Hand-over after the visit to a university teaching lab

The lab runs a course on soft robots. It wants an origami continuum arm with a gripper: a folded body that bends along its whole length and can also shorten, with a camera at the hand. Each lab orders one arm and builds its exercises round it. Expect five a year.

What the arm has to do:
- Pick blocks and cups off the bench it stands on: up to 45 mm wide, at least 20 mm tall, 50 g.
- Lift them 80 mm straight up, and bend 75 degrees from straight in any direction.
- Last 10,000 full lifts before the folded body needs replacing.
- Let six people round the bench, some looking down on it, see how the body folds.
- Let students work out the bend about two axes at right angles by hand, from the motor positions alone.
- Show on the camera what the gripper holds.
- Lose all motor power at one press, and stay off until someone resets it.
- Give 5 V to a small student circuit, with no soldering.

What is fixed:
- The bench bay is 550 mm wide, 550 mm deep and 550 mm high.
- One person carries the arm to a cupboard after class, so 2.5 kg at most.
- The lab has 6 V, 10 A bench supplies and ordinary computers with USB.
- The room is dry, 15 to 30 °C.

Money: the lab can spend about 1,900 euros. For us that means at most 350 euros of materials and bought parts for each arm.

On our side, remember that we are a two-person workshop for teaching equipment. We have no resin printer, and we can't pay for tooling that we don't make ourselves.

The designer's answer:

**What the arm must pull and hold**

Two cases size the drive.
- Straight lift: the hinges push back with an estimated 25 N when the body is drawn in. Body, hand and load weigh about 2.3 N.
- Full bend: at 75° the fingertips stand 244 mm from the axis, so 50 g gives 0.49 × 244 = 120 N mm. The hand, the body and the hinges add to that.

**Hang it, and pull it with four cords**

| Choice | Option | At the brief's limits | Verdict |
|---|---|---|---|
| Stance | Standing on the bench | Must bend about 120° before the tips touch the bench; weight pulls it further over | Out |
| | Hanging from a table | Reaches the bench when straight; weight helps to straighten it | Taken |
| Motors | At the hand | Four 60 g servos, nearly five times the load | Out |
| | On the table | Only cords run down from them | Taken |
| Cords | Three | 25 / 3 = 8.3 N each; one bend axis mixes all three motor angles | Out |
| | Four, in opposed pairs | 25 / 4 = 6.3 N each; one pair for each axis | Taken, for one more servo |
| Hinges | Body printed in one piece from two resins | No resin printer | Out |
| | Pins | 160 pins; 0.1 mm of play in two hinges a layer adds up to 2 mm; a tilted layer twists its hinge lines | Out |
| | Moulded rubber, bonded | Twists, and is the return spring too | Taken |

The table is a clear 6 mm plate, 456 mm across, on four 11 mm dowels, so people see the body from all sides and, past the winches, from above. The legs are 360 mm long. With the cords paid out the shut fingertips hang 2 mm above the bench, the open ones 8 mm.

The leg circle has a radius of 205 mm, so a strongly bent arm passes between the legs. To clear them all round it would need about 260 mm, and a round plate of some 566 mm is too wide for the bay. Before release the plate must become a square, 456 mm wide, with the legs at its corners, √2 × 205 = 290 mm from the axis. The model still has the round plate, with the legs on the 205 mm circle.

Two things have to be worked out for the square. Held at its corners it sags an estimated 1.5 mm, and creep may double that to 3 mm, more than the 2 mm under the shut fingertips, so the legs must grow by about 3 mm. And with no leg in the arm's way, one winch run alone can press neighbouring creases of a shut layer into each other, so each winch needs a limit that depends on where the other three stand.

**The folding tower**

Ten layers stand between eleven octagonal rings, 64 mm across corners. Each layer works between pitches of 22 and 11.8 mm. Eight layers would lift 82 mm and leave only 2 mm in hand. Neighbouring layers lean opposite ways, so the turn of one ring largely cancels the next.

A layer has eight stiff facets, 2.4 mm thick. Each hangs between two rubber creases with a 1.6 mm web. A crease ends in a 2 mm round bead, which snaps between two lips on a rubber node at the ring's corner and is bonded there. The lips hold it while the glue sets. Rubber bars edge the rings where the facets come to lie.

The cords run inside the folds, 18 mm from the axis, through holes in each ring's inner band. At the bottom they are stitched down and up through the 3.5 mm flange, so they pull on that and not on the last ring's 2 mm band.

**Winches**

A hobby servo turns 180°. On a groove radius of 32.5 mm that winds π × 32.5 = 102 mm of cord. Its rated 0.58 N m gives 0.58 / 0.0325 = 17.8 N, and stall gives 54 N. A straight lift takes (25 + 2.3) / 4 = 6.8 N a cord, before friction at the rings. Bent 90° with the load, the tightest cord needs an estimated 17 N. A 40 mm groove would give only 14.5 N.

The servo's own bearing carries the pulley. The groove is 5.5 mm deep and keeps a slack cord in. Geared motors with separate encoders and drivers would strain the 350 euros; a hobby servo has all of that in its case.

**Gripper**

Each finger is the coupler of a four-bar linkage. A micro servo drives one outer link at 10:17, and toothed inner links mirror the motion. The tips close from 53 to 0.4 mm while the pinion turns 44°.

The pinch is lowest when shut, where the gap changes by 79 mm per radian: 0.125 N m / 0.079 m = 1.58 N. At a friction of 0.3 the fingers hold 2 × 0.3 × 1.58 = 0.95 N, against 0.49 N. The controller stops closing at rated current.

The pinion's teeth carry 0.125 / 0.00625 = 20 N, three times that at stall. The toothed links are therefore acetal, since brittle acrylic may crack at a tooth root.

**Materials and processes**

Five arms a year need 800 creases and 440 nodes. That is worth small two-part moulds of our own, and no bought tool.

| Pieces | Material | Process, and what it asks |
|---|---|---|
| Plate, winch brackets, palm, fingers, plain link, cleat | Acrylic | Laser-cut flat; pivots drilled |
| Toothed links | Acetal | Laser-cut; pivots drilled |
| Pinion | Aluminium 6061-T6 | Laser-cut, drilled, tapped |
| Rings | PETG | Printed flat and solid; cord holes drilled |
| Facets | PETG | Printed on the outer edge, so layers run from hinge to hinge |
| Nodes, creases | Polyurethane rubber, 95 Shore A | Pressed in two-part moulds |
| Bars | The same rubber | Laser-cut from sheet |
| Pulleys, leg sockets, grommet, flange, carrier, camera plate, tray | PLA | Printed on a flat face |
| Legs | Maple | Sawn, drilled |
| Cord bushes | PTFE | Turned |
| Cable clamp | Silicone | Laser-cut |
| Controller, wrist board | FR4 | Board shop |

Bought: five servos with horns, camera, breadboard, stop button, connectors, cord and screws, most of them nylon.

**Leads, power and stop**

A twelve-wire ribbon and the grip servo's lead run down the tower's bore, 31 mm across flats. They stand in loops above the plate that take up the tower's travel. A slit silicone disc grips both at the wrist.

The 6 V supply feeds a 5 A fuse, then the latching stop button, then the servos. At rated torque they take 4 × 0.8 + 0.45 = 3.65 A. The breadboard gets 5 V by a plug. The model shows the controller board with its sockets only: the Arduino Nano with its USB socket, the supply terminal, the fuses and the 5 V regulator still have to be placed on it.

**Assembly and service**

1. Bolt the sockets to the plate and fit legs, bushes and grommet.
2. Bond the tower layer by layer over spacers at a pitch of 24 mm, so the creases always press against the cords. Bolt it on as one.
3. Cement the winch brackets and fit the winches.
4. Thread and knot the cords in the flange, lay its nuts and the cable clamp in, then bolt it to the last ring.
5. Build the hand on its carrier, plug in its leads and hang it on four screws.
6. Knot the cords in the pulleys. Fit controller, breadboard and stop button.

The hand comes off by four screws and two plugs. A worn tower is changed whole. Park the arm paid out, so the creases take little set.

**Check against the brief**

| Target | Verdict |
|---|---|
| 50 g | To be tested. The grip holds 1.9 times the load if friction is 0.3; the tightest cord has 5 % in hand at 90°, and a friction of only 0.1 at the rings uses that up: 17 × e^(0.1 × π/2) = 19.9 N, against 17.8 N. The pull at 75° must be worked out with friction, and stronger winch servos fitted if it is over |
| 45 mm wide, 20 mm tall | Met: tips open 53 mm, 8 mm above the bench |
| 80 mm lift | Met in travel, 102 mm, for cups up to about 70 mm tall; the hinges' force and the cords' friction are to be tested |
| 75° in any direction | Missed toward the four legs, where 45° stays clear, less with a tall cup, and until the plate is square software must stop the arm. Whether a tall cup then passes the corner legs at 75° is to be tested. Between them the cord travel allows it |
| 10,000 lifts | To be tested: cycle one bonded layer before a tower is built |
| View from round and above | Met from the sides, past thin legs. Missed in part from above: the plate is clear, but winches and leads hide some of the body. Question to the lab before release: is the slanting view past them enough? If not, the winches must move out to the rim, which takes a guide roller for each cord and adds friction. The model has the winches near the middle and no rollers |
| Bend worked out by hand | Met for the total: difference of opposed cords / 36 mm, in radians, from the commanded angles, as the servos report none. The hand's position is only approximate, as layers share the bend unevenly and carry no sensor |
| Camera shows the grip | To be tested: the tips lie 18° off the lens axis when shut and 25° when open |
| Stop at one press | Met by the wiring: the latching contact, 6 A behind the 5 A fuse, feeds all five servos; there is no brake, so the arm sags. How hard it comes down, with up to 25 N from the hinges, is to be tested before release |
| 5 V without soldering | Open until the Nano and the 5 V regulator are on the board. The wiring plan then gives up to about 0.2 A: 0.3 A less 0.08 A for the camera and some 0.03 A for the Nano |
| 550 mm bay | Met at rest: 456 × 456 × 490 mm with the wire loop. Bent 75° the fingertips reach 244 mm, against 275 mm to the bay's side; a 70 mm cup stands up to 30 mm further out, so how far the arm must then be drawn in has to be worked out |
| 2.5 kg | To be weighed with the square plate. The arm is now 2.0 to 2.1 kg by estimate; the plate is 1.15 kg. Made square it weighs 1.15 × 4 / π = 1.46 kg, and the arm 2.3 to 2.4 kg, which leaves little in hand |
| 6 V, 10 A and USB | Met on current: 3.65 A for the servos and 0.3 A at 5 V. Both connections stay open until the supply terminal and the Nano are on the board |
| Dry room, 15 to 30 °C | PLA softens near 60 °C, so the room does no harm. The grip servo takes up to 6 × 0.45 = 2.7 W in its PLA carrier: to be tested, and the carrier printed in PETG if it gets too warm |
| 350 euros | Not costed; hobby servos, flat laser-cut sheet, printed pieces and home-made moulds serve it, but the parts list must be priced before release |

Two more trade-offs: the 160 creases are bonded by hand, which is slow, and the winches must move in step, because one run alone leaves the cords beside it slack, and the body can then sway and shut layers early.

design.py (build123d, millimetres) builds the pieces and their assembly, and ends with product, the parts list, where each made piece names the folder of its shop programs. Its other words: bodies: what moves as one, the first standing still; joins: how the copies of a body hold; joints: a tree, each at 0 in the pose drawn; loops: pins that close a linkage; couples: gears, screws, belts and cables; followers: pushed along until they touch; springs: their two ends; cables: drawn only; order: each copy with the way it comes from, and how far; show: about six seconds of the product at work; yearly: how many are made in a year; spec: the ratings, loads, sizes and flows of such a product; drives: what moves each axis; tools: tool points with their payload. Part 1 of 2:

FILE: design.py
"""Origami twisted-tower arm: ten folding layers under a clear table, four cord winches, a two-finger gripper and a wrist camera."""
import math

from build123d import *


# Stand
PLATE_D, PLATE_T = 456, 6
WIRE_HOLE, GROMMET_BORE, GROMMET_D, GROMMET_T, GROMMET_L = 25, 22, 28, 2, 5
PRINT_PLAY, PUSH_FIT = 0.4, 0.2  # between a printed piece and what slides or is pushed into it
LEG_D, LEG_R, LEG_TURN = 11, 205, -23
LEG_L, LEG_PILOT, LEG_PILOT_DEPTH = 360, 2.5, 20  # with the cords paid out the fingertips come down to the bench
SOCKET_D, SOCKET_H, SOCKET_FLOOR, SOCKET_EDGE = 35, 10, 1.5, 3.5
SOCKET_PITCH, SOCKET_HOLE, SOCKET_SINK, SOCKET_SEAT = 23, 3.4, 6.2, 6
PLATE_Z = LEG_L + SOCKET_FLOOR  # underside of the plate
DECK = PLATE_Z + PLATE_T
LEG_SCREW_HOLE, WASHER_T = 4.5, 0.8
BUSH_D, BUSH_BORE, BUSH_HEAD, BUSH_SINK, BUSH_PROUD, BUSH_TIGHT = 4, 1.5, 5.4, 6, 1.5, 0.06
BUSH_L, BUSH_LEAD, BUSH_FLARE, BUSH_LAND = PLATE_T + BUSH_PROUD, 0.3, 0.75, 0.2

# Tower
SIDES = 8
SIDE = 360 / SIDES
RING_R, RING_BORE_R, RING_T = 32, 17, 2  # to the corners
NODE_W, NODE_ROOT = 9, 20  # a five-sided node at each corner, from the root radius outward
BAR_L, BAR_W = 11, 3.5  # a bar in the middle of each side
GLUE_GAP = 0.05
FOLD_R, FOLD_L, FOLD_SPAN = 26, 21.5, 35  # the middle of a bead; from bead to bead; and how far that is round the tower at mean pitch
FOLD_EDGE, FOLD_W, FOLD_WAIST, FOLD_T = 24, 11, 8, 1.6  # between a fold's two diagonal creases: outer edge, depth, inner edge
FOLD_CENTRE = 0.62  # how far along its beads, from their outer ends, a fold is centred between its grooves
FACET_EDGE, FACET_TIP, FACET_LAP = 20, 5, 2  # the panel's outer and inner edge, and the lap by which a crease is bonded to it
FACET_T = 2.4  # half of it is the tongue that backs a crease's lap
BEAD_D, BEAD_L, BEAD_Z = 2, 11.5, 1.5  # the rim of a crease, and its height over the middle of the ring
BEAD_SKEW, BEAD_LIFT = 14, 11  # a bead turns toward the fold's waist, and out of the facet's plane; all creases are drawn as they sit at mean pitch
NODE_GROOVE_R = BEAD_D / 2 + GLUE_GAP
NODE_LIP_L, NODE_LIP_H, NODE_LIP_TOP, NODE_LIP_FOOT = 7, 1.1, 3.4, 5  # two lips close over the bead: length, height, and width over both at top and foot
CORD_AT, CORD_HOLE, CORD_D = Vector(17.5, 4.4), 1.2, 0.5  # inside the folds, in the plane of the pulley's groove
FIX_R, FIX_HOLE, FIX_FLATS, FIX_POCKET = 22, 2.2, 4, 0.8
FIX_SEAT = FIX_POCKET - RING_T / 2
TWIST = 0.2  # degrees that a layer twists for each degree that one cord tilts it
FREE_PITCH, OPEN_PITCH = 24, 22  # a layer as it is bonded, and with its cords paid out: the creases always press against the cords
FOLD_SLOPES = (80, 5)  # a fold against its ring: standing and lying
# Each layer as it stands, from the top: pitch, tilt about x, tilt about y
LAYERS = [(18.5, 3, -1), (21, -3, 2), (17, 1.5, -1.5), (21.5, -2.5, -0.5), (13.5, 0.5, -5.5),
          (17, -2.5, -5.5), (13.5, 8, -4.5), (15, -0.5, -10), (16, 0.5, -11), (15.5, -6, -9.5)]

# Servos: the ears' underside lies on z = 0, the output on the z axis, the longer end at -x
WINCH_SERVO = dict(length=40.4, width=20, ears=54.5, ear_t=2.5, pitch=49.5, across=(-5, 5), hole=4.4, up=10, down=26.7, axis=10.1,
                   collar=13, collar_h=1.6, cover=10, spline=5.9, teeth=25, spline_h=3.8, screw=3, wire=1.3)
GRIP_SERVO = dict(length=22.8, width=12.2, ears=32.3, ear_t=2.5, pitch=27.8, across=(0,), hole=2, up=6.8, down=15.9, axis=6.1,
                  collar=11.6, collar_h=4, cover=5.6, spline=4.8, teeth=21, spline_h=3, screw=2, wire=1.1)
SPLINE_DEPTH = 0.25

# Winch: x outward from the tower, y along the shaft, z above the plate's top
WINCH_R, SHAFT_Z, WINCH_TURN = 60.5, 39, 180
UPRIGHT_Y, UPRIGHT_W, UPRIGHT_H, TAB_W, TAB_PLAY = 17, 59, 50, 30, 0.4
SERVO_SCREW_D, SERVO_WASHER_T = 3, 0.5
GUSSET_L = 27
GUSSET_H = SHAFT_Z - WINCH_SERVO["width"] / 2 - 0.25
PULLEY_D, PULLEY_T, GROOVE_FLOOR, GROOVE_LIP = 76, 7, 0.8, 1.1
GROOVE_R, GROOVE_Z = 32.5, PULLEY_T - GROOVE_LIP - GROOVE_FLOOR / 2
LIGHTENING_D, LIGHTENING_R, LIGHTENING_N, LIGHTENING_TURN = 12.5, 22, 6, 40
HORN_L, HORN_W, HORN_T, HORN_CAP, HORN_SCREW_R, HORN_SUNK = 30, 8.4, 2, 1.2, 13, 1
KNOT_HOLE = 0.8  # passes the cord and stops its double knot, 1.6 across
PILOT = 1.7  # for 2.2 mm thread-forming screws

# Wrist and gripper: x across the palm, y forward from the last ring, z out of the palm's face
WRIST_TURN = 202.5
FLANGE_R, FLANGE_T, FLANGE_BORE = 33, 3.5, 30
STITCH_L, STITCH_SUNK = 4.5, 0.7  # each cord goes down through the flange and comes back up so much further out
NUT_FLATS, NUT_H, NUT_POCKET = 5.5, 2.4, 2.5
CLAMP_D, CLAMP_T, CLAMP_SEAT, CLAMP_Z, CLAMP_RIBBON_X, CLAMP_LEAD_X = 33, 0.8, 0.7, 3, -3, 7
CLAMP_LUG_R, CLAMP_LUG_W, CLAMP_SEAT_W, CLAMP_SLIT, CLAMP_SLIT_L = 27, 5.5, 7.4, 0.8, 22  # a pinched lug has room to spread in its seat
DISC_D, DISC_Y, DISC_T, WRIST_SCREW_R = 64, 22, 3.5, 26
DISC_FACE = DISC_Y + DISC_T
CHEEK_T, CHEEK_SLOT_W, CHEEK_SLOT_L, CHEEK_SLOT_Y = 6, 3.5, 17, 35
POST_PITCH, POST_HOLE = 10, 2.5  # two screws into the end of each cheek
VISOR_Y, VISOR_T, VISOR_W, VISOR_TOP, VISOR_BOTTOM, VISOR_EDGE = 47, 3, 50, -5, -24, 1
LENS_D, LENS_Z, CAMERA_STAND, CAMERA_BOSS, CAMERA_SCREW_X, CAMERA_BOARD = 11, -13.5, 4.5, 5, 11, (28, 18, 1.2)
SHEET_T, PLAY = 3, 0.1
PALM_Z = 18.5
LINK_Z = PALM_Z - PLAY - SHEET_T
FINGER_Z = LINK_Z - PLAY - SHEET_T
PALM_HALF, PALM_SHOULDER, PALM_NOSE, PALM_END = 25, 47.5, 10.5, 68.5
PALM_TAB_X, PALM_TAB_W = 11, 9
CLEAT_L, CLEAT_W, CLEAT_PITCH = 22, 8, 12
LINK_W, OUTER_L, INNER_L, KNUCKLE_L, PIVOT_D, PIVOT_HOLE = 10, 41, 34.5, 37.5, 3, 3.1
FINGER_TIP, FINGER_NAIL, FINGER_BACK = (32, -27.5), (29, -30), (10, -19)
MODULE, PRESSURE_ANGLE, BACKLASH = 1.25, 25, 0.1
ADDENDUM, FLANK_DEPTH, DEDENDUM = 0.85 * MODULE, 0.7 * MODULE, 1.1 * MODULE  # stub teeth
PINION_WHEEL, LINK_WHEEL, SECTOR_WHEEL = 10, 17, 15  # teeth of the whole wheels
PINION_TEETH, LINK_TEETH, SECTOR_TEETH = 4, 12, 4  # how many of them the pieces have
OUTER_PIVOT, INNER_PIVOT = Vector(21.5, 45), Vector(MODULE * SECTOR_WHEEL / 2, 62.5)
JAWS = (1, -1)  # the pinion's side of the palm, and the other
SPREAD = 50  # both outer links, from straight ahead: the fingers mirror each other and meet on the palm's centre line
GRIP_SHUT, GRIP_OPEN = -22, 22  # at the pinion: jaws shut, and their tips 53 apart
PINION_WAY, PINION_HUB, PINION_TAIL, STUD_HOLE, STUD_FLOAT = 230, 9.6, 86, 3.2, 0.3  # tail: its angle from the teeth
ARM_HOLES, ARM_W, ARM_T, ARM_HUB, ARM_RECESS, ARM_CAP = (6.5, 11), 5, 1.5, 7, 1.8, 0.8  # the grip servo's own horn

# Electrics
BOARD_T, PITCH, RIBBON_PITCH = 1.6, 2.54, 1.27
# Keyed plugs, and their sockets' floor, wall and shroud: the servo plug, JST PH and Molex PicoBlade
JR = dict(pitch=PITCH, pin=0.64, hole=1, reach=6, ends=PITCH, wide=PITCH, high=14, floor=PITCH, wall=1, shroud=7)
PH = dict(pitch=2, pin=0.5, hole=0.75, reach=3.3, ends=2.8, wide=3.4, high=6.3, floor=1.7, wall=0.5, shroud=4.3)
PICO = dict(pitch=1.25, pin=0.32, hole=0.5, reach=2.2, ends=2.1, wide=2.3, high=4, floor=1.5, wall=0.4, shroud=2.7)
PIN_TAIL, PIN_GRIP, PLUG_KEY, PLUG_PLAY = 3, 0.04, 0.7, 0.1
CONTROLLER, CONTROLLER_HOLES, BOARD_HOLE, BOARD_Z = (90, 54), (82, 46), 3.2, 10
CONTROLLER_AT = Pos(58, 177) * Rot(0, 0, -19)
TRAY_L, TRAY_W, TRAY_H, TRAY_CORNER, TRAY_WALL, TRAY_LEAD = 96, 60, 13, 4, 2, 0.6
TRAY_BOSS, TRAY_WINDOW = 7, (33, 11)  # the window clears the screws of the leg below
SERVO_HEADERS = [(x, -16) for x in (-26, 0, 13, -13, 26)]  # winches 1 to 4 and the grip
CAMERA_SIGNALS = ["GND", "+5V", "SCL", "SDA", "CS", "MOSI", "MISO", "SCK"]
RIBBON_SIGNALS = ["+5V", "+5V", "GND", "SCL", "SDA", "GND", "CS", "MOSI", "MISO", "GND", "SCK", "GND"]
WAYS, RIBBON_WIRES = len(CAMERA_SIGNALS), len(RIBBON_SIGNALS)
CAMERA_PORT, POWER_PORT, SWITCH_PADS, SWITCH_WIRE_HOLE = (19, 22), (32.5, 22), [(-19, 21.5), (-9, 21.5)], 1.6
BREADBOARD = (84, 54, 9)
BREADBOARD_AT = Pos(155, 135) * Rot(0, 0, -12)
BACKING_T = 0.8
SWITCH_X, SWITCH_Z, SWITCH_TAB_W, SWITCH_TAB_T, SWITCH_TAB_H = -11, 31, 24, 4, 38  # the stop button faces outward from the tray's far wall
SWITCH_D, SWITCH_BUSH, SWITCH_NUT, SWITCH_COLLAR = 12, 11, (14, 2.5), (14, 1.5)  # M12 x 0.75 panel switch
SWITCH_HEAD, SWITCH_RISE, SWITCH_SUNK, SWITCH_TRAVEL = 9, 5.5, 3, 2.5
SWITCH_BLOCK, SWITCH_DEEP, SWITCH_LUG, SWITCH_LUG_PITCH = 10.5, 15, (2.8, 0.5, 4), 5
WRIST_BOARD, WRIST_BOARD_HOLE, WRIST_BOARD_AT = (40, 30), 2.7, (2.5, -5)  # in the wrist's x and z, like the places below
WRIST_HEADER, RIBBON_PADS, LEAD_PADS, CAMERA_PADS, GRIP_PADS = (11, 7), (-3, 2), (10.6, 1.5), (-14.5, -12.5), (-14.5, 1.5)
WRIST_BOARD_SCREWS, WRIST_BOSS, SPANNER_R = [(-8.6, -11.5), (19.5, -11.5)], 3, 7.5
DISC_WINDOWS = [(4, 4.2, 36, 9), (-14.5, -6, 6, 26)]  # x, z, wide, high: room for solder joints and sockets

LOW = (Align.CENTER, Align.CENTER, Align.MIN)
HIGH = (Align.CENTER, Align.CENTER, Align.MAX)
UP, DOWN = Vector(0, 0, 1), Vector(0, 0, -1)
FLIP = Rot(180, 0, 0)
FORWARD, BACKWARD = Rot(-90, 0, 0), Rot(90, 0, 0)  # turn z to +y and to -y


def polar(r, angle, z=0):
    return Vector(r * math.cos(math.radians(angle)), r * math.sin(math.radians(angle)), z)


def heading(v):
    return math.degrees(math.atan2(v.Y, v.X))


def point(place, *xyz):
    return (place * Pos(Vector(*xyz))).position


def way(place, *xyz):
    return (point(place, *xyz) - place.position).normalized()


def servo_middle(s):
    return s["axis"] - s["length"] / 2


def ear_holes(s):
    return [(servo_middle(s) + side * s["pitch"] / 2, y) for side in (-1, 1) for y in s["across"]]


def spline_top(s):
    return s["up"] + s["collar_h"] + s["spline_h"]


def row(count, pitch):
    return [(k - (count - 1) / 2) * pitch for k in range(count)]


def layer_step(pitch, tilt_x, tilt_y, hand):
    """From one ring to the middle of its layer, and to the next ring. The eight folds are equally long, so the layer twists as it shortens and shifts as it tilts."""
    tilt, half, rise = Vector(math.radians(tilt_x), math.radians(tilt_y)), math.radians(FOLD_SPAN / 2), pitch - 2 * BEAD_Z
    for _ in range(8):
        shift = tilt * (-hand * rise / 2 / math.tan(half))
        chord = math.sqrt(FOLD_L ** 2 - rise ** 2 - shift.length ** 2 - (FOLD_R * math.cos(half) * tilt.length) ** 2 / 2)
        half = math.asin(chord / 2 / FOLD_R)
    lean = Location((0, 0, 0), tuple(polar(1, heading(tilt))), math.degrees(tilt.length) / 2)
    bead, drop = Pos(0, 0, -BEAD_Z), Pos(shift.X / 2, shift.Y / 2, -rise / 2)
    return bead * lean * drop, bead * lean * drop * drop * lean * bead * Rot(0, 0, hand * (2 * math.degrees(half) - FOLD_SPAN))


def ring_turn(hand):
    """How far the octagon of the ring over a layer of that hand is turned against the cords."""
    return 0 if hand > 0 else FOLD_SPAN


def bead_ends(hand, end):
    """The outer and the inner end of the bead at that end of a fold: x outward from the fold's outer edge, y along it, z out of the facet's upper face."""
    outer, lift = Vector(0, end * FOLD_EDGE / 2), polar(FOLD_W, BEAD_LIFT)
    return outer, outer + polar(lift.X, 180 + end * BEAD_SKEW, -hand * end * lift.Y)


def spanning(first, second):
    """The place half way between two lines, each given by its outer and its inner end."""
    along = second[0] + second[1] - first[0] - first[1]
    out = first[0] - first[1] + second[0] - second[1]
    normal = out.cross(along).normalized()
    return Plane((first[0] + second[0] - out * FOLD_CENTRE) / 2, x_dir=out + along.cross(normal), z_dir=normal).location


def fold_place(upper, lower, hand):
    """A fold with its beads in the grooves of those two nodes."""
    grooves = [[point(node, FOLD_R + x, 0, z) for x in row(2, -FOLD_W)] for node, z in ((upper, -BEAD_Z), (lower, BEAD_Z))]
    return spanning(*grooves[::hand]) * spanning(bead_ends(hand, -1), bead_ends(hand, 1)).inverse()


def linkage(spread):
    """The finger's outer and inner pivots for an outer link at that angle."""
    outer = OUTER_PIVOT + polar(OUTER_L, 90 - spread)
    span = outer - INNER_PIVOT
    swing = math.degrees(math.acos((INNER_L ** 2 + span.length ** 2 - KNUCKLE_L ** 2) / (2 * INNER_L * span.length)))
    return outer, INNER_PIVOT + polar(INNER_L, heading(span) + swing)


def on_side(side, z, start, end):
    """The place of a flat gripper piece that points from start to end; the other side's is turned over."""
    return WRIST * Pos(0, 0, z + SHEET_T / 2) * Rot(0, 90 - 90 * side, 0) * Pos(start.X, start.Y, -SHEET_T / 2) * Rot(0, 0, heading(end - start))


def across(y):
    """A plane across the wrist, with its x and z; it faces the tower."""
    return Plane.XZ.offset(-y)


# Places on the stand
QUARTERS = [Rot(0, 0, 90 * k) for k in range(4)]
LEGS = [polar(LEG_R, LEG_TURN + 90 * k) for k in range(4)]
SOCKETS = [Pos(leg.X, leg.Y, PLATE_Z) * Rot(0, 0, heading(leg)) * FLIP for leg in LEGS]
SOCKET_SCREWS = [tuple(point(socket, 0, y))[:2] for socket in SOCKETS for y in row(2, SOCKET_PITCH)]
CORD_R = CORD_AT.length
CORDS = [point(q, CORD_AT) for q in QUARTERS]
END_CORDS = CORDS + [point(FLIP, cord) for cord in CORDS]  # an end ring serves either way up
FIXINGS = [polar(FIX_R, SIDE + 90 * k) for k in range(4)]
WINCHES = [q * Pos(WINCH_R, 0, DECK) for q in QUARTERS]
BRACKET_X = -servo_middle(WINCH_SERVO)
SERVOS = [w * Pos(0, UPRIGHT_Y + PLATE_T + WINCH_SERVO["ear_t"], SHAFT_Z) * BACKWARD * Rot(0, 0, 180) for w in WINCHES]
SERVO_EARS = [s * Pos(x, y) * FLIP for s in SERVOS for x, y in ear_holes(WINCH_SERVO)]
HORN_TOP = spline_top(WINCH_SERVO) + HORN_CAP
PULLEYS = [s * Pos(0, 0, HORN_TOP - HORN_SUNK) for s in SERVOS]
BOARD_FEET = [(x * CONTROLLER_HOLES[0] / 2, y * CONTROLLER_HOLES[1] / 2) for x in (-1, 1) for y in (-1, 1)]
TRAY = CONTROLLER_AT * Pos(0, 0, DECK)
BOARD = TRAY * Pos(0, 0, BOARD_Z)
BREAD = BREADBOARD_AT * Pos(0, 0, DECK + BACKING_T)
SERVO_PORTS = [BOARD * Pos(x, y, BOARD_T) * Rot(0, 0, 90) for x, y in SERVO_HEADERS]
RIBBON_PORT, BREAD_PORT = BOARD * Pos(*CAMERA_PORT, BOARD_T), BOARD * Pos(*POWER_PORT, BOARD_T)
BREAD_PLUG = BREAD * Pos(-11 * PITCH, -1.5 * PITCH, BREADBOARD[2])  # clear of the Nano's USB plug
SWITCH_Y = TRAY_W / 2 - TRAY_WALL + SWITCH_TAB_T
SWITCH = TRAY * Pos(SWITCH_X, SWITCH_Y, SWITCH_Z) * FORWARD

# Places in the tower
RING_FLAT = polar(RING_R, SIDE / 2).X
HANDS = [(-1) ** k for k in range(len(LAYERS))]
RINGS, MIDDLES = [Pos(0, 0, PLATE_Z - RING_T / 2)], []
for layer, hand in zip(LAYERS, HANDS):
    to_middle, to_ring = layer_step(*layer, hand)
    MIDDLES.append(RINGS[-1] * to_middle)
    RINGS.append(RINGS[-1] * to_ring)
BARS = [[ring * Rot(0, 0, ring_turn((-1) ** k) + SIDE * j) for j in range(SIDES)] for k, ring in enumerate(RINGS)]
NODES = [[bar * Rot(0, 0, SIDE / 2) for bar in bars] for bars in BARS]
FOLDS = [[fold_place(upper, lower, hand) for upper, lower in zip(NODES[k], NODES[k + 1])] for k, hand in enumerate(HANDS)]

# Places in the wrist
TIP = RINGS[-1] * Pos(0, 0, -RING_T / 2)
WRIST = TIP * Rot(0, 0, WRIST_TURN) * FORWARD
WRIST_SCREWS = [tuple(polar(WRIST_SCREW_R, 90 * k))[:2] for k in range(4)]
FLANGE_THREADS = [polar(WRIST_SCREW_R, WRIST_TURN + 90 * k) for k in range(4)]
STITCHES = [q * Pos(CORD_AT) for q in QUARTERS]
STITCH_HOLES = [point(stitch, x, 0) for stitch in STITCHES for x in (0, STITCH_L)]
POSTS = [(x, LENS_Z + z) for x in row(2, VISOR_W - CHEEK_T) for z in row(2, POST_PITCH)]
CLEAT_AT = (-PALM_TAB_X, PALM_Z - CLEAT_W / 2)
CLEAT_SCREWS = [(CLEAT_AT[0] + x, CLEAT_AT[1]) for x in row(2, CLEAT_PITCH)]
CAMERA_SCREWS = [(side * CAMERA_SCREW_X, LENS_Z) for side in (1, -1)]
CAMERA_Y = VISOR_Y - CAMERA_STAND - CAMERA_BOARD[2]
KNUCKLES = linkage(SPREAD)
PINION_AT = OUTER_PIVOT + polar(MODULE * (LINK_WHEEL + PINION_WHEEL) / 2, PINION_WAY)
PINION_TURN = PINION_WAY + 180 + (LINK_WHEEL * (PINION_WAY - 270 + SPREAD) - 180) / PINION_WHEEL  # half open, its middle gap takes a tooth of the geared link
PINION = WRIST * Pos(PINION_AT.X, PINION_AT.Y, LINK_Z) * Rot(0, 0, PINION_TURN + PINION_TAIL)
GRIP_Z = LINK_Z - ARM_RECESS - ARM_CAP - spline_top(GRIP_SERVO)
GRIP = WRIST * Pos(PINION_AT.X, PINION_AT.Y, GRIP_Z)
WRIST_PINS, WRIST_RIBBON, WRIST_LEAD = (WRIST * Pos(x, DISC_Y - BOARD_T, z) * BACKWARD for x, z in (WRIST_HEADER, RIBBON_PADS, LEAD_PADS))
# The grip servo's header has its key on the same side of the pulse pin as the controller's five
WRIST_CAMERA, WRIST_GRIP = (WRIST * Pos(x, DISC_Y, z) * FORWARD * Rot(0, 0, turn) for (x, z), turn in ((CAMERA_PADS, 90), (GRIP_PADS, -90)))
PIVOTS = [WRIST * Pos(side * p.X, p.Y, z + SHEET_T) for side in JAWS for p, z in zip((OUTER_PIVOT, INNER_PIVOT, *KNUCKLES), (PALM_Z, PALM_Z, LINK_Z, LINK_Z))]


# Stand

def make_base_plate():
    with BuildPart() as plate:
        with BuildSketch():
            Circle(PLATE_D / 2)
            Circle(WIRE_HOLE / 2, mode=Mode.SUBTRACT)
            with Locations(*[q * Pos(WINCH_R + BRACKET_X, UPRIGHT_Y + PLATE_T / 2) for q in QUARTERS]):
                Rectangle(TAB_W + TAB_PLAY, PLATE_T + TAB_PLAY, mode=Mode.SUBTRACT)
            for d, places in ((LEG_SCREW_HOLE, LEGS), (BUSH_D, CORDS), (FIX_HOLE, FIXINGS), (SOCKET_HOLE, SOCKET_SCREWS),
                              (3, [point(CONTROLLER_AT, *p) for p in BOARD_FEET])):
                with Locations(*places):
                    Circle(d / 2, mode=Mode.SUBTRACT)
        extrude(amount=PLATE_T)
        with Locations(*[Pos(p) * FLIP for p in CORDS]):
            CounterSinkHole(BUSH_D / 2, BUSH_SINK / 2, PLATE_T, 90)
    return plate.part


def make_leg():
    with BuildPart() as leg:
        Cylinder(LEG_D / 2, LEG_L, align=LOW)
        with Locations((0, 0, LEG_L)):
            Hole(LEG_PILOT / 2, LEG_PILOT_DEPTH)
    return leg.part


def make_leg_socket():
    """The leg is glued in with epoxy and drawn home by its screw; two bolts hold the socket flat against the plate."""
    with BuildPart() as socket:
        Cylinder(SOCKET_D / 2, SOCKET_H, align=LOW)
        fillet(socket.edges().sort_by(Axis.Z)[-1], SOCKET_EDGE)
        with Locations((0, 0, SOCKET_H)):
            CounterBoreHole(LEG_SCREW_HOLE / 2, (LEG_D + PUSH_FIT) / 2, SOCKET_H - SOCKET_FLOOR)
        chamfer(socket.edges().filter_by(GeomType.CIRCLE).group_by(Axis.Z)[-1].sort_by(SortBy.RADIUS)[0], 0.6)
        with Locations(*[(0, y, SOCKET_H) for y in row(2, SOCKET_PITCH)]):
            CounterBoreHole(SOCKET_HOLE / 2, SOCKET_SINK / 2, SOCKET_H - SOCKET_SEAT)
    return socket.part


def make_cord_bush():
    """Pressed in from below; the top ring shuts its head into the plate's countersink."""
    r, bore, head = (BUSH_D + BUSH_TIGHT) / 2, BUSH_BORE / 2, BUSH_HEAD / 2
    with BuildPart() as bush:
        with BuildSketch(Plane.XZ):
            Polygon((bore, 0), (head, 0), (head, BUSH_LAND), (r, BUSH_LAND + head - r), (r, BUSH_L - 2 * BUSH_LEAD), (r - BUSH_LEAD, BUSH_L),
                    (bore + BUSH_FLARE, BUSH_L), (bore, BUSH_L - BUSH_FLARE), align=None)
        revolve(axis=Axis.Z)
    return bush.part


def make_grommet():
    """Ribbon and servo lead slide through its flared mouth as the tower shortens"""
    r, bore, rim = (WIRE_HOLE - PRINT_PLAY) / 2, GROMMET_BORE / 2, GROMMET_D / 2
    with BuildPart() as grommet:
        with BuildSketch(Plane.XZ):
            Polygon((bore, 0), (bore, 1.5 - GROMMET_L), (bore + 0.6, -GROMMET_L), (r, -GROMMET_L), (r, 0), (rim, 0), (rim, GROMMET_T), (bore + 1.5, GROMMET_T), align=None)
        revolve(axis=Axis.Z)
    return grommet.part


# Winch

def make_upright():
    with BuildPart() as upright:
        with BuildSketch() as outline:
            Rectangle(UPRIGHT_W, UPRIGHT_H, align=(Align.CENTER, Align.MIN))
            Polygon((-TAB_W / 2, 0), (-TAB_W / 2, 0.8 - PLATE_T), (0.8 - TAB_W / 2, -PLATE_T), (TAB_W / 2 - 0.8, -PLATE_T), (TAB_W / 2, 0.8 - PLATE_T), (TAB_W / 2, 0), align=None)
            with Locations((0, GUSSET_H)):
                Rectangle(WINCH_SERVO["length"] + 0.5, UPRIGHT_H, align=(Align.CENTER, Align.MIN), mode=Mode.SUBTRACT)
            chamfer(outline.vertices().group_by(Axis.Y)[-1], 0.8)
            with Locations(*[(x + BRACKET_X, SHAFT_Z + y) for x, y in ear_holes(WINCH_SERVO)]):  # standard servo pattern, 49.5 x 10, tapped M3
                Circle(SERVO_SCREW_D / 2, mode=Mode.SUBTRACT)
        extrude(amount=PLATE_T)
    return upright.part


def make_gusset():
    with BuildPart() as gusset:
        with BuildSketch():
            Rectangle(GUSSET_L, GUSSET_H, align=Align.MIN)
        extrude(amount=PLATE_T)
    return gusset.part


def make_pulley():
    rim = PULLEY_D / 2
    with BuildPart() as pulley:
        with BuildSketch(Plane.XZ):  # the groove is eleven cords deep and keeps a cord that goes slack
            Polygon((0, 0), (rim, 0), (rim, GROOVE_LIP), (GROOVE_R, GROOVE_Z - GROOVE_FLOOR / 2), (GROOVE_R, PULLEY_T - GROOVE_LIP), (rim, PULLEY_T - GROOVE_LIP),
                    (rim, PULLEY_T - 0.3), (rim - 0.3, PULLEY_T), (0, PULLEY_T), align=None)
        revolve(axis=Axis.Z)
        with PolarLocations(LIGHTENING_R, LIGHTENING_N, LIGHTENING_TURN):
            Hole(LIGHTENING_D / 2)
        with BuildSketch():  # the horn is keyed in this pocket
            SlotOverall(HORN_L + 0.3, HORN_W + 0.3, rotation=90)
        extrude(amount=HORN_SUNK, mode=Mode.SUBTRACT)
        Hole(3.3, HORN_SUNK + 3)  # room for the horn's screw
        with Locations((0, HORN_SCREW_R), (0, -HORN_SCREW_R)):
            Hole(PILOT / 2, PULLEY_T - 1)
        with BuildSketch():  # the cord's knot lies in a pocket behind a narrow slit
            with Locations((5 - GROOVE_R, 0)):
                Circle(2)
                Rectangle(8, KNOT_HOLE, align=(Align.MAX, Align.CENTER))
        extrude(amount=PULLEY_T - GROOVE_LIP, mode=Mode.SUBTRACT)
    return pulley.part



def node_outline(gap=0):
    half, root = NODE_W / 2 + gap, NODE_ROOT - gap
    shoulder = RING_R + gap - half * math.tan(math.radians(SIDE / 2))
    return [(root, -half), (shoulder, -half), (RING_R + gap, 0), (shoulder, half), (root, half)]


def bar_outline(gap=0):
    half, back = BAR_L / 2 + gap, RING_FLAT - BAR_W - gap
    short = half - BAR_W * math.tan(math.radians(SIDE / 2))
    return [(back, -short), (RING_FLAT + gap, -half), (RING_FLAT + gap, half), (back, short)]


def panel_ring(turn, cords):
    """Eight tapered panels between the nodes, each notched for its bar. A narrow inner band links them and guides the cords."""
    with BuildPart() as ring:
        with BuildSketch():
            RegularPolygon(RING_R, SIDES, rotation=turn + SIDE / 2)
            RegularPolygon(RING_BORE_R, SIDES, rotation=SIDE / 2, mode=Mode.SUBTRACT)  # a flat of the bore faces each cord
            with PolarLocations(0, SIDES, turn + SIDE / 2):
                Polygon(*node_outline(GLUE_GAP), align=None, mode=Mode.SUBTRACT)
            with PolarLocations(0, SIDES, turn):
                Polygon(*bar_outline(GLUE_GAP), align=None, mode=Mode.SUBTRACT)
            with Locations(*cords):
                Circle(CORD_HOLE / 2, mode=Mode.SUBTRACT)
        extrude(amount=RING_T / 2, both=True)
    return ring.part


def make_ring():
    return panel_ring(ring_turn(1), CORDS)


def make_counter_ring():
    return panel_ring(ring_turn(-1), CORDS)


def make_end_ring():
    """Hexagon pockets hold the heads of the screws to the plate or, turned over, to the flange, so the tower bolts on and off as one"""
    panels = panel_ring(ring_turn(1), END_CORDS)
    with BuildPart() as ring:
        add(panels)
        with BuildSketch(Plane.XY.offset(-RING_T / 2)):
            with Locations(*[Pos(p) * Rot(0, 0, heading(p) + 30) for p in FIXINGS]):
                RegularPolygon((FIX_FLATS + PUSH_FIT) / 2, 6, major_radius=False)
        extrude(amount=FIX_POCKET, mode=Mode.SUBTRACT)
        with Locations(*FIXINGS):
            Cylinder(FIX_HOLE / 2, RING_T, mode=Mode.SUBTRACT)
    return ring.part


def grooved_node(*faces):
    """The five-sided corner at which two ring panels meet the folds. On each of those faces a crease's bead snaps in between two lips and is bonded in the groove.
    The lips stop short of the corner, where the crease's web is shortest and needs room to bend."""
    foot, top = RING_T / 2, RING_T / 2 + NODE_LIP_H
    with BuildPart() as node:
        with BuildSketch():
            Polygon(*node_outline(), align=None)
        extrude(amount=RING_T / 2, both=True)
        with BuildSketch(*[Plane(face * Plane.YZ.offset(FOLD_R).location) for face in faces]):
            Polygon((-NODE_LIP_FOOT / 2, foot), (NODE_LIP_FOOT / 2, foot), (NODE_LIP_TOP / 2, top), (-NODE_LIP_TOP / 2, top), align=None)
        extrude(amount=NODE_LIP_L / 2, both=True)
        with BuildSketch(*[Plane(face * Plane.YZ.location) for face in faces]):
            with Locations((0, BEAD_Z)):
                Circle(NODE_GROOVE_R)
        extrude(amount=RING_R, mode=Mode.SUBTRACT)
    return node.part


def make_node():
    return grooved_node(Pos(), FLIP)


def make_end_node():
    """Its flat back lies against the plate or, turned over, against the flange."""
    return grooved_node(FLIP)


def make_bar():
    """The soft edge of a ring panel, on which the facets come to lie when the layer shuts."""
    with BuildPart() as bar:
        with BuildSketch():
            Polygon(*bar_outline(), align=None)
        extrude(amount=RING_T)
    return bar.part


def make_facet():
    """The four-cornered panel that spans a layer from node to node. Each slanting edge is rebated for a crease, on opposite faces."""
    edge, tip = FACET_EDGE / 2, FACET_TIP / 2
    with BuildPart() as facet:
        with BuildSketch(Plane.XY, Plane(FLIP)):
            Polygon((0, -edge), (0, edge - FACET_LAP), (-FOLD_W, tip - FACET_LAP), (-FOLD_W, -tip), align=None)
        extrude(amount=FACET_T / 2)
    return facet.part


def make_counter_facet():
    facet = make_facet()
    with BuildPart() as counter:
        mirror(facet, about=Plane.XY)
    return counter.part


def crease(hand):
    """The rubber that hinges a facet's slanting edge to a node: a lap, a three-cornered web, which is the return spring too, and a bead.
    The lap lies on the face that stretches as the fold lies down, so the web presses against the facet's edge and the bond works in shear."""
    edge, tip, waist = FACET_EDGE / 2, FACET_TIP / 2, Vector(-FOLD_W, FOLD_WAIST / 2)
    outer, inner = bead_ends(hand, 1)
    with BuildPart() as part:
        with BuildSketch():
            Polygon((0, edge - FACET_LAP), outer, waist, (-FOLD_W, tip - FACET_LAP), align=None)
        extrude(amount=hand * FOLD_T / 2)
        with BuildSketch():
            Polygon((0, edge), outer, waist, (-FOLD_W, tip), align=None)
        extrude(amount=-hand * FOLD_T / 2)
        extrude(Face(Wire.make_polygon([outer, inner, waist])), amount=FOLD_T / 2, dir=UP, both=True)
        with BuildSketch(Plane((outer + inner) / 2, z_dir=inner - outer)):
            Circle(BEAD_D / 2)
        extrude(amount=BEAD_L / 2, both=True)
    return part.part


def make_crease():
    return crease(1)


def make_counter_crease():
    return crease(-1)


# Wrist

def clamp_outline(play, lug_w, turn):
    with BuildSketch() as outline:
        Circle((CLAMP_D + play) / 2)
        for angle in (turn + 45, turn - 45):
            SlotOverall(2 * CLAMP_LUG_R + play, lug_w, rotation=angle)
    return outline.sketch


def make_flange():
    """The cords are stitched through the flange, so they pull it against the last ring, whose band only guides them"""
    seat = clamp_outline(PRINT_PLAY, CLAMP_SEAT_W, WRIST_TURN)
    with BuildPart() as flange:
        with BuildSketch() as outline:
            RegularPolygon(FLANGE_R, SIDES, rotation=SIDE / 2)
            fillet(outline.vertices(), 1.5)
            Circle(FLANGE_BORE / 2, mode=Mode.SUBTRACT)
            for d, places in ((FIX_HOLE, FIXINGS), (3 + PRINT_PLAY, FLANGE_THREADS), (CORD_HOLE, STITCH_HOLES)):
                with Locations(*places):
                    Circle(d / 2, mode=Mode.SUBTRACT)
        extrude(amount=FLANGE_T)
        with BuildSketch():
            with Locations(*[stitch * Pos(STITCH_L / 2, 0) for stitch in STITCHES]):
                SlotCenterToCenter(STITCH_L, CORD_HOLE)
        extrude(amount=STITCH_SUNK, mode=Mode.SUBTRACT)
        with BuildSketch(Plane.XY.offset(FLANGE_T)):
            add(seat)
            with Locations(*[stitch * Pos(STITCH_L, 0) for stitch in STITCHES]):  # a groove leads each cord out to the rim and stops its knot
                Rectangle(FLANGE_R, CORD_HOLE, align=(Align.MIN, Align.CENTER))
        extrude(amount=-CLAMP_SEAT, mode=Mode.SUBTRACT)
        with BuildSketch(Plane.XY.offset(FLANGE_T)):  # the hand hangs on four nuts that the last ring shuts in
            with PolarLocations(WRIST_SCREW_R, 4, WRIST_TURN):
                RegularPolygon((NUT_FLATS + PUSH_FIT) / 2, 6, major_radius=False)
        extrude(amount=-NUT_POCKET, mode=Mode.SUBTRACT)
    return flange.part


def make_cable_clamp():
    """A silicone diaphragm, its lugs pinched between flange and last ring, whose slit passes the plugs and grips the ribbon and the servo lead"""
    outline = clamp_outline(0, CLAMP_LUG_W, 0)
    with BuildPart() as clamp:
        with BuildSketch():
            add(outline)
            with Locations((0, CLAMP_Z)):
                SlotOverall(CLAMP_SLIT_L, CLAMP_SLIT, mode=Mode.SUBTRACT)
        extrude(amount=CLAMP_T)
    return clamp.part


def visor_outline():
    """The camera's mount seen from the front; its lower corners follow the disc's rim."""
    with BuildSketch() as outline:
        with Locations((0, (VISOR_TOP + VISOR_BOTTOM) / 2)):
            Rectangle(VISOR_W, VISOR_TOP - VISOR_BOTTOM)
        Circle(DISC_D / 2 - VISOR_EDGE / 2, mode=Mode.INTERSECT)
        fillet(outline.vertices(), VISOR_EDGE)
    return outline.sketch


def make_carrier():
    """A disc with two slotted cheeks that carry the camera plate and house the grip servo between them."""
    outline = visor_outline()
    with BuildPart() as carrier:
        with BuildSketch(across(VISOR_Y)):
            add(outline)
            Rectangle(VISOR_W - 2 * CHEEK_T, DISC_D, mode=Mode.SUBTRACT)
        extrude(amount=VISOR_Y - DISC_FACE)
        with BuildSketch(Plane.YZ):
            with Locations((CHEEK_SLOT_Y, LENS_Z)):
                RectangleRounded(CHEEK_SLOT_L, CHEEK_SLOT_W, VISOR_EDGE)
        extrude(amount=VISOR_W, both=True, mode=Mode.SUBTRACT)
        with BuildSketch(across(DISC_FACE)):
            Circle(DISC_D / 2)
            with Locations(*WRIST_SCREWS, *CLEAT_SCREWS):
                Circle(1.7, mode=Mode.SUBTRACT)
            with Locations(*[(side * PALM_TAB_X, PALM_Z + SHEET_T / 2) for side in (1, -1)]):
                Rectangle(PALM_TAB_W + PRINT_PLAY, SHEET_T + PRINT_PLAY, mode=Mode.SUBTRACT)
            for x, z, wide, high in DISC_WINDOWS:
                with Locations((x, z)):
                    RectangleRounded(wide, high, 1, mode=Mode.SUBTRACT)
        extrude(amount=DISC_T)
        with Locations(*[Pos(x, VISOR_Y, z) * FORWARD for x, z in POSTS]):
            Hole(PILOT / 2, 8)
        for x, _ in ear_holes(GRIP_SERVO):  # a pillar under each ear of the micro servo
            with Locations((PINION_AT.X + x, DISC_FACE, GRIP_Z)):
                Box(4.6, PINION_AT.Y + 4 - DISC_FACE, 7, align=(Align.CENTER, Align.MIN, Align.MAX))
            with Locations((PINION_AT.X + x, PINION_AT.Y, GRIP_Z)):
                Hole(0.8 * GRIP_SERVO["hole"] / 2, 7)
        with Locations(*[Pos(x, DISC_Y, z) * BACKWARD for x, z in WRIST_BOARD_SCREWS]):
            Cylinder(2.2, DISC_T + WRIST_BOSS, align=HIGH)
            Hole(PILOT / 2, DISC_T + WRIST_BOSS - 0.8)
    return carrier.part


def make_camera_plate():
    outline = visor_outline()
    with BuildPart() as plate:
        with BuildSketch(across(VISOR_T)):
            add(outline)
            with Locations((0, LENS_Z)):
                Circle(LENS_D / 2 + 0.25, mode=Mode.SUBTRACT)
            with Locations(*POSTS):
                Circle(POST_HOLE / 2, mode=Mode.SUBTRACT)
        extrude(amount=VISOR_T)
        with BuildSketch(across(0)):
            with Locations(*CAMERA_SCREWS):
                Circle(CAMERA_BOSS / 2)
        extrude(amount=CAMERA_STAND)
        with Locations(*[Pos(x, -CAMERA_STAND, z) * BACKWARD for x, z in CAMERA_SCREWS]):
            Hole(PILOT / 2, CAMERA_STAND + 1.6)
    return plate.part


# Gripper

def gear_sector(wheel, teeth, turn):
    """So many of a wheel's involute teeth, spread evenly about turn, with round roots."""
    pitch_r, step = MODULE * wheel / 2, 360 / wheel
    base, tip = pitch_r * math.cos(math.radians(PRESSURE_ANGLE)), pitch_r + ADDENDUM
    foot = max(base, pitch_r - FLANK_DEPTH)

    def involute(r):
        angle = math.acos(base / r)
        return math.tan(angle) - angle

    def flank(middle, side):
        half = (math.pi * MODULE - BACKLASH) / 4 / pitch_r + involute(pitch_r)
        return [polar(r, middle + side * math.degrees(half - involute(r))) for r in (foot, pitch_r, tip)]

    middles = [turn + offset for offset in row(teeth, step)]
    with BuildSketch() as sector:
        with BuildLine():
            for middle in middles:
                ThreePointArc(*flank(middle, -1))
                Line(flank(middle, -1)[-1], flank(middle, 1)[-1])
                ThreePointArc(*flank(middle, 1))
            for middle in middles[:-1]:
                ThreePointArc(flank(middle, 1)[0], polar(pitch_r - DEDENDUM, middle + step / 2), flank(middle + step, -1)[0])
            Polyline(flank(middles[-1], 1)[0], (0, 0), flank(middles[0], -1)[0])
        make_face()
    return sector.sketch


def make_palm():
    half = [(PALM_HALF, DISC_FACE), (PALM_HALF, PALM_SHOULDER), (PALM_NOSE, PALM_END)]
    with BuildPart() as palm:
        with BuildSketch() as outline:
            Polygon(*half, *[(-x, y) for x, y in reversed(half)], align=None)
            with Locations((PALM_TAB_X, DISC_FACE), (-PALM_TAB_X, DISC_FACE)):
                Rectangle(PALM_TAB_W, 2 * DISC_T)
            chamfer(outline.vertices().group_by(Axis.Y)[0], 0.5)
            with Locations(*[(side * p.X, p.Y) for side in JAWS for p in (OUTER_PIVOT, INNER_PIVOT)]):
                Circle(PIVOT_HOLE / 2, mode=Mode.SUBTRACT)
            with Locations(PINION_AT):  # tapped M3 for the pinion's stud
                Circle(PIVOT_D / 2, mode=Mode.SUBTRACT)
        extrude(amount=SHEET_T)
    return palm.part


def make_cleat():
    """Cemented behind the palm and tapped M3: two screws hold the hand on the carrier"""
    with BuildPart() as cleat:
        with BuildSketch():
            Rectangle(CLEAT_L, CLEAT_W)
            with GridLocations(CLEAT_PITCH, 0, 2, 1):
                Circle(1.5, mode=Mode.SUBTRACT)
        extrude(amount=PLATE_T)
    return cleat.part


def link(length, sector=None):
    """A link from a palm pivot at its origin to a finger pivot. Lock nuts set the pivots' end play."""
    with BuildPart() as part:
        with BuildSketch():
            with Locations((length / 2, 0)):
                SlotCenterToCenter(length, LINK_W)
            if sector:
                add(sector)
            with Locations((0, 0), (length, 0)):
                Circle(PIVOT_HOLE / 2, mode=Mode.SUBTRACT)
        extrude(amount=SHEET_T)
    return part.part


def sector_link(count):
    """An inner link with a sector toward the other one, under the palm"""
    return link(INNER_L, gear_sector(SECTOR_WHEEL, count, 180 - heading(KNUCKLES[1] - INNER_PIVOT)))


def make_geared_link():
    return link(OUTER_L, gear_sector(LINK_WHEEL, LINK_TEETH, 180))


def make_outer_link():
    return link(OUTER_L)


def make_driving_link():
    return sector_link(SECTOR_TEETH)


def make_driven_link():
    return sector_link(SECTOR_TEETH - 1)


def make_finger():
    half = LINK_W / 2
    with BuildPart() as finger:
        with BuildSketch():
            with Locations((-KNUCKLE_L / 2, 0)):
                SlotCenterToCenter(KNUCKLE_L, LINK_W)
            Polygon((-1.5, 0), (-1.5, -half), FINGER_BACK, FINGER_NAIL, FINGER_TIP, polar(half, 45), align=None)
            with Locations((0, 0), (-KNUCKLE_L, 0)):
                Circle(PIVOT_HOLE / 2, mode=Mode.SUBTRACT)
        extrude(amount=SHEET_T)
    return finger.part


def make_pinion():
    """Its tail is screwed to the servo's horn; its bore runs round a stud that is locked in the palm and backs up the servo's bearing"""
    sector = gear_sector(PINION_WHEEL, PINION_TEETH, -PINION_TAIL)
    with BuildPart() as pinion:
        with BuildSketch():
            add(sector)
            Circle(PINION_HUB / 2)
            with Locations((ARM_HOLES[-1] / 2, 0)):
                SlotCenterToCenter(ARM_HOLES[-1], ARM_W)
            Circle(STUD_HOLE / 2, mode=Mode.SUBTRACT)
            with Locations(*[(x, 0) for x in ARM_HOLES]):  # tapped M2
                Circle(GRIP_SERVO["screw"] / 2, mode=Mode.SUBTRACT)
        extrude(amount=SHEET_T)
    return pinion.part


# Boards

def pin_holes(kind, ways, at, turn=0):
    with BuildSketch() as holes:
        with Locations(*[Vector(at) + polar(x, turn) for x in row(ways, kind["pitch"])]):
            Circle(kind["hole"] / 2)
    return holes.sketch

def make_controller():
    holes = [*[pin_holes(JR, 3, at, 90) for at in SERVO_HEADERS], pin_holes(PICO, RIBBON_WIRES, CAMERA_PORT), pin_holes(PH, 2, POWER_PORT)]
    with BuildPart() as board:
        with BuildSketch():
            Rectangle(*CONTROLLER)
            with Locations(*SWITCH_PADS):
                Circle(SWITCH_WIRE_HOLE / 2, mode=Mode.SUBTRACT)
            with Locations(*BOARD_FEET):
                Circle(BOARD_HOLE / 2, mode=Mode.SUBTRACT)
            add(holes, mode=Mode.SUBTRACT)
        extrude(amount=BOARD_T)
    return board.part


def make_controller_tray():
    """Shields the board's underside. The board's screws pass through its four bosses into the plate, and the stop button drops into the fork on its far wall."""
    leg = TRAY.inverse() * SOCKETS[1]
    with BuildPart() as tray:
        with BuildSketch():
            RectangleRounded(TRAY_L, TRAY_W, TRAY_CORNER)
        extrude(amount=TRAY_H)
        offset(amount=-TRAY_WALL, openings=tray.faces().sort_by(Axis.Z)[-1])
        with BuildSketch(across(SWITCH_Y)) as fork:
            with Locations((SWITCH_X, 0)):
                Rectangle(SWITCH_TAB_W, SWITCH_TAB_H, align=(Align.CENTER, Align.MIN))
            with Locations((SWITCH_X, SWITCH_TAB_H)):
                SlotCenterToCenter(2 * (SWITCH_TAB_H - SWITCH_Z), SWITCH_D + PRINT_PLAY, rotation=90, mode=Mode.SUBTRACT)
            chamfer(fork.vertices().group_by(Axis.Y)[-1], TRAY_LEAD)
        extrude(amount=SWITCH_TAB_T)
        with Locations(*[(x, y, BOARD_Z) for x, y in BOARD_FEET]):
            Cylinder(TRAY_BOSS / 2, BOARD_Z, align=HIGH)
            Hole((3 + PRINT_PLAY) / 2)
        with BuildSketch():
            with Locations((leg.position.X, leg.position.Y)):
                SlotOverall(*TRAY_WINDOW, rotation=heading(way(leg, 0, 1, 0)))
        extrude(amount=TRAY_WALL, mode=Mode.SUBTRACT)
    return tray.part


def make_wrist_board():
    holes = [pin_holes(JR, WAYS, WRIST_HEADER), pin_holes(PICO, RIBBON_WIRES, RIBBON_PADS), pin_holes(PH, 3, LEAD_PADS),
             pin_holes(PICO, WAYS, CAMERA_PADS, 90), pin_holes(JR, 3, GRIP_PADS, 90)]
    with BuildPart() as board:
        with BuildSketch():
            with Locations(WRIST_BOARD_AT):
                Rectangle(*WRIST_BOARD)
            with Locations(*WRIST_BOARD_SCREWS):
                Circle(WRIST_BOARD_HOLE / 2, mode=Mode.SUBTRACT)
            with Locations(WRIST_SCREWS[0]):  # room for a spanner on the wrist nut
                Circle(SPANNER_R, mode=Mode.SUBTRACT)
            add(holes, mode=Mode.SUBTRACT)
        extrude(amount=BOARD_T)
    return board.part


# Bought parts

def spline_outline(s):
    """The corners of a servo's spline."""
    return [polar(s["spline"] / 2 - SPLINE_DEPTH * (k % 2), 180 * k / s["teeth"]) for k in range(2 * s["teeth"])]


def servo_case(s):
    mid = servo_middle(s)
    with BuildPart() as case:
        with BuildSketch(Plane.XY.offset(-s["down"])):
            with Locations((mid, 0)):
                RectangleRounded(s["length"], s["width"], s["width"] / 20)
        extrude(amount=s["up"] + s["down"])
        with BuildSketch(Plane.XY.offset(-0.1 * s["down"]), Plane.XY.offset(-0.75 * s["down"])):  # seams between lid, middle and floor
            with Locations((mid, 0)):
                Rectangle(s["length"] + 1, s["width"] + 1)
                Rectangle(s["length"] - 0.7, s["width"] - 0.7, mode=Mode.SUBTRACT)
        extrude(amount=0.25, mode=Mode.SUBTRACT)
        with BuildSketch():
            with Locations((mid, 0)):
                RectangleRounded(s["ears"], s["width"], s["width"] * 0.08)
            with Locations(*ear_holes(s)):
                Circle(s["hole"] / 2, mode=Mode.SUBTRACT)
        extrude(amount=s["ear_t"])
        with BuildSketch(Plane.XY.offset(s["up"])):
            Circle(s["collar"] / 2)
            with Locations((-s["collar"] / 2 - s["cover"] * 0.15, 0)):
                Circle(s["cover"] / 2)
        extrude(amount=s["collar_h"])
        with Locations((0, 0, s["up"] + s["collar_h"])):
            Hole(s["spline"] / 2 + 0.2, 2)
        with Locations(Pos(mid, 0, -s["down"]) * FLIP):  # the case's four screws
            with GridLocations(s["length"] - s["width"] / 4, 0.75 * s["width"], 2, 2):
                Hole(0.08 * s["width"], 0.6)
        with Locations((s["axis"], 0, 4 - s["down"])):  # where the lead comes out
            Box(3, 3 * s["wire"] + 0.6, s["wire"] + 0.6, mode=Mode.SUBTRACT)
    return case.part


def servo_output(s):
    with BuildPart() as output:
        with BuildSketch(Plane.XY.offset(spline_top(s))):
            Polygon(*spline_outline(s), align=None)
        extrude(amount=-s["spline_h"])
        with Locations((0, 0, spline_top(s) - s["spline_h"])):
            Cylinder(s["spline"] / 2, 2, align=HIGH)
        with Locations((0, 0, spline_top(s))):
            Hole(s["screw"] / 2, s["spline_h"] + 1)
    return output.part


def make_winch_servo():
    return servo_case(WINCH_SERVO)


def make_winch_output():
    return servo_output(WINCH_SERVO)


def make_grip_servo():
    return servo_case(GRIP_SERVO)


def make_grip_output():
    return servo_output(GRIP_SERVO)


def make_horn():
    with BuildPart() as horn:
        with BuildSketch():
            SlotOverall(HORN_L, HORN_W, rotation=90)
            with Locations((0, HORN_SCREW_R), (0, -HORN_SCREW_R)):
                Circle(1.2, mode=Mode.SUBTRACT)
        extrude(amount=-HORN_T)
        Cylinder(HORN_W / 2 - 0.1, WINCH_SERVO["spline_h"] + HORN_CAP - 0.5, align=HIGH)
        with BuildSketch(Plane.XY.offset(-HORN_CAP)):  # standard servo spline, 5.9 x 25 teeth
            Polygon(*spline_outline(WINCH_SERVO), align=None)
        extrude(amount=-WINCH_SERVO["spline_h"], mode=Mode.SUBTRACT)
        Hole(1.6)
    return horn.part


def make_grip_horn():
    with BuildPart() as horn:
        with BuildSketch():
            with Locations((ARM_HOLES[-1] / 2, 0)):
                SlotCenterToCenter(ARM_HOLES[-1], ARM_W)
            with Locations(*[(x, 0) for x in ARM_HOLES]):
                Circle(1.05, mode=Mode.SUBTRACT)
        extrude(amount=-ARM_T)
        Cylinder(ARM_HUB / 2, ARM_RECESS + ARM_CAP + GRIP_SERVO["spline_h"] - 0.5, align=HIGH)
        with BuildSketch(Plane.XY.offset(-ARM_RECESS - ARM_CAP)):  # micro servo spline, 4.8 x 21 teeth
            Polygon(*spline_outline(GRIP_SERVO), align=None)
        extrude(amount=-GRIP_SERVO["spline_h"], mode=Mode.SUBTRACT)
        CounterBoreHole(1.1, 2.3, ARM_RECESS)
    return horn.part


def make_camera():
    with BuildPart() as camera:
        with BuildSketch():
            Rectangle(*CAMERA_BOARD[:2])
            with Locations((CAMERA_SCREW_X, 0), (-CAMERA_SCREW_X, 0)):
                Circle(1.2, mode=Mode.SUBTRACT)
        extrude(amount=CAMERA_BOARD[2])
        Box(LENS_D + 2, LENS_D + 2, CAMERA_STAND, align=LOW)
        front = VISOR_Y + VISOR_T + 1 - CAMERA_Y
        Cylinder(LENS_D / 2, front, align=LOW)
        with Locations((0, 0, front)):
            Cone(2, LENS_D / 2 - 1, 1, align=HIGH, mode=Mode.SUBTRACT)
    return camera.part


def make_breadboard():
    length, width, high = BREADBOARD
    with BuildPart() as board:
        Box(length, width, high, align=LOW)
        with BuildSketch(Plane.XY.offset(high)):
            with Locations((0, 3.5 * PITCH), (0, -3.5 * PITCH)):
                with GridLocations(PITCH, PITCH, 30, 5):
                    Rectangle(JR["pin"] - PIN_GRIP, JR["pin"] - PIN_GRIP)
        extrude(amount=-JR["reach"] - 1, mode=Mode.SUBTRACT)
        with Locations((0, 0, high)):
            Box(length, 2.5, 4, mode=Mode.SUBTRACT)
            with Locations((0, 7 * PITCH), (0, -7 * PITCH)):
                Box(length, 0.5, 1, mode=Mode.SUBTRACT)
        with Locations(*[(x, side * width / 2, high / 2) for x in row(4, 19) for side in (1, -1)]):  # slots that join boards side by side
            Box(12, 2, 2, mode=Mode.SUBTRACT)
    return board.part


def make_backing():
    with BuildPart() as backing:
        Box(BREADBOARD[0], BREADBOARD[1], BACKING_T, align=HIGH)
    return backing.part


def plug_outline(kind, ways, play=0):
    """Two chamfered corners are the key."""
    with BuildSketch() as outline:
        Rectangle((ways - 1) * kind["pitch"] + kind["ends"] + play, kind["wide"] + play)
        chamfer(outline.vertices().group_by(Axis.Y)[0], PLUG_KEY)
    return outline.sketch


def header(kind, ways, shrouded=True):
    """A row of pins; the shroud takes its plug one way round only."""
    walls, mouth = (2 * kind["wall"] + PLUG_PLAY) * shrouded, plug_outline(kind, ways, PLUG_PLAY)
    with BuildPart() as part:
        Box((ways - 1) * kind["pitch"] + kind["ends"] + walls, kind["wide"] + walls, kind["floor"] + kind["shroud"] * shrouded, align=LOW)
        if shrouded:
            extrude(Pos(0, 0, kind["floor"]) * mouth, amount=kind["shroud"], mode=Mode.SUBTRACT)
        with Locations(*[(x, 0, -PIN_TAIL) for x in row(ways, kind["pitch"])]):
            Box(kind["pin"], kind["pin"], PIN_TAIL + kind["floor"] + kind["reach"], align=LOW)
    return part.part


def plug(kind, ways, male=False):
    outline = plug_outline(kind, ways)
    with BuildPart() as part:
        extrude(outline, amount=kind["high"])
        with Locations(*[(x, 0, 0) for x in row(ways, kind["pitch"])]):
            if male:
                Box(kind["pin"], kind["pin"], kind["reach"], align=HIGH)
            else:
                Box(kind["pin"] - PIN_GRIP, kind["pin"] - PIN_GRIP, kind["reach"] + 1, align=LOW, mode=Mode.SUBTRACT)
    return part.part


def make_stop_switch():
    across_collar, high = SWITCH_COLLAR
    with BuildPart() as switch:
        Cylinder(across_collar / 2, high, align=LOW)
        chamfer(switch.edges().group_by(Axis.Z)[-1], high / 2)
        Cylinder(SWITCH_D / 2, SWITCH_BUSH, align=HIGH)
        with Locations((0, 0, high)):
            Hole((SWITCH_HEAD + PUSH_FIT) / 2, high + SWITCH_SUNK + SWITCH_TRAVEL)
    return switch.part


def make_stop_button():
    with BuildPart() as button:
        with Locations((0, 0, SWITCH_RISE)):
            Cylinder(SWITCH_HEAD / 2, SWITCH_RISE + SWITCH_SUNK, align=HIGH)
        fillet(button.edges().group_by(Axis.Z)[-1], 1)
    return button.part


def make_stop_contacts():
    with BuildPart() as contacts:
        with Locations((0, 0, -SWITCH_BUSH)):
            Cylinder(SWITCH_BLOCK / 2, SWITCH_DEEP - SWITCH_BUSH, align=HIGH)
        with Locations(*[(x, 0, -SWITCH_DEEP) for x in row(2, SWITCH_LUG_PITCH)]):  # solder lugs
            Box(*SWITCH_LUG, align=HIGH)
    return contacts.part


def hex_nut(d, flats, high):
    with BuildPart() as nut:
        with BuildSketch():
            RegularPolygon(flats / 2, 6, major_radius=False)
            Circle(d / 2, mode=Mode.SUBTRACT)
        extrude(amount=high)
    return nut.part


def lock_nut(d, flats, high):
    with BuildPart() as nut:
        with BuildSketch():
            RegularPolygon(flats / 2, 6, major_radius=False)
        extrude(amount=0.8 * d)
        with Locations((0, 0, 0.8 * d)):
            Cone(0.475 * flats, 0.4 * flats, high - 0.8 * d, align=LOW)
        Hole(d / 2)
    return nut.part


def hex_screw(length, d=3, flats=5.5, high=2):
    with BuildPart() as screw:
        with BuildSketch():
            RegularPolygon(flats / 2, 6, major_radius=False)
        extrude(amount=high)
        Cylinder(d / 2, length, align=HIGH)
    return screw.part


def pan_screw(d, length, head, high):
    with BuildPart() as screw:
        Cylinder(head / 2, high, align=LOW)
        fillet(screw.edges().sort_by(Axis.Z)[-1], high / 2)
        Cylinder(d / 2, length, align=HIGH)
        with Locations(Pos(0, 0, high), Pos(0, 0, high) * Rot(0, 0, 90)):
            Box(head / 2, d / 5, high, mode=Mode.SUBTRACT)
    return screw.part


def sleeve(bore, d, high):
    with BuildPart() as part:
        Cylinder(d / 2, high, align=LOW)
        Hole(bore / 2)
    return part.part


def make_pinion_stud():
    with BuildPart() as stud:
        Cylinder(1.5, 14, align=HIGH)
    return stud.part


SMALL_SCREWS = [*[s * Pos(0, side * HORN_SCREW_R, HORN_TOP - HORN_T) * FLIP for s in SERVOS for side in (1, -1)],
                *[WRIST * Pos(x, CAMERA_Y, z) * BACKWARD for x, z in CAMERA_SCREWS],
                *[WRIST * Pos(x, DISC_Y - BOARD_T, z) * BACKWARD for x, z in WRIST_BOARD_SCREWS]]

if __name__ == "__main__":
    def copies(piece, places):
        return [place * piece for place in places]

    def plugged(kind, ways, sockets):
        return copies(plug(kind, ways), [socket * Pos(0, 0, kind["floor"]) for socket in sockets])

    assembly = Compound(children=[
        Pos(0, 0, PLATE_Z) * make_base_plate(),  # Base plate-1
        *copies(make_leg(), [Pos(p) for p in LEGS]),  # Leg
        *copies(make_leg_socket(), SOCKETS),  # Leg socket
        *copies(sleeve(4.3, 9, WASHER_T), [Pos(p.X, p.Y, DECK) for p in LEGS]),  # Leg washer
        *copies(pan_screw(3.5, 25, 6.6, 2.9), [Pos(p.X, p.Y, DECK + WASHER_T) for p in LEGS]),  # Leg screw
        *copies(pan_screw(3, 20, 5.6, 2.4), [Pos(x, y, PLATE_Z - SOCKET_SEAT) * FLIP for x, y in SOCKET_SCREWS]),  # Socket screw
        *copies(hex_nut(3, NUT_FLATS, NUT_H), [Pos(x, y, DECK) for x, y in SOCKET_SCREWS]),  # Socket nut
        *copies(make_cord_bush(), [Pos(p.X, p.Y, PLATE_Z) for p in CORDS]),  # Cord bush
        Pos(0, 0, DECK) * make_grommet(),  # Grommet-1
        *copies(make_upright(), [w * Pos(BRACKET_X, UPRIGHT_Y + PLATE_T) * BACKWARD for w in WINCHES]),  # Upright
        *copies(make_gusset(), [w * Pos(BRACKET_X + x - PLATE_T / 2, UPRIGHT_Y + PLATE_T) * Plane.YZ.location for w in WINCHES for x in row(2, TAB_W + PLATE_T)]),  # Gusset
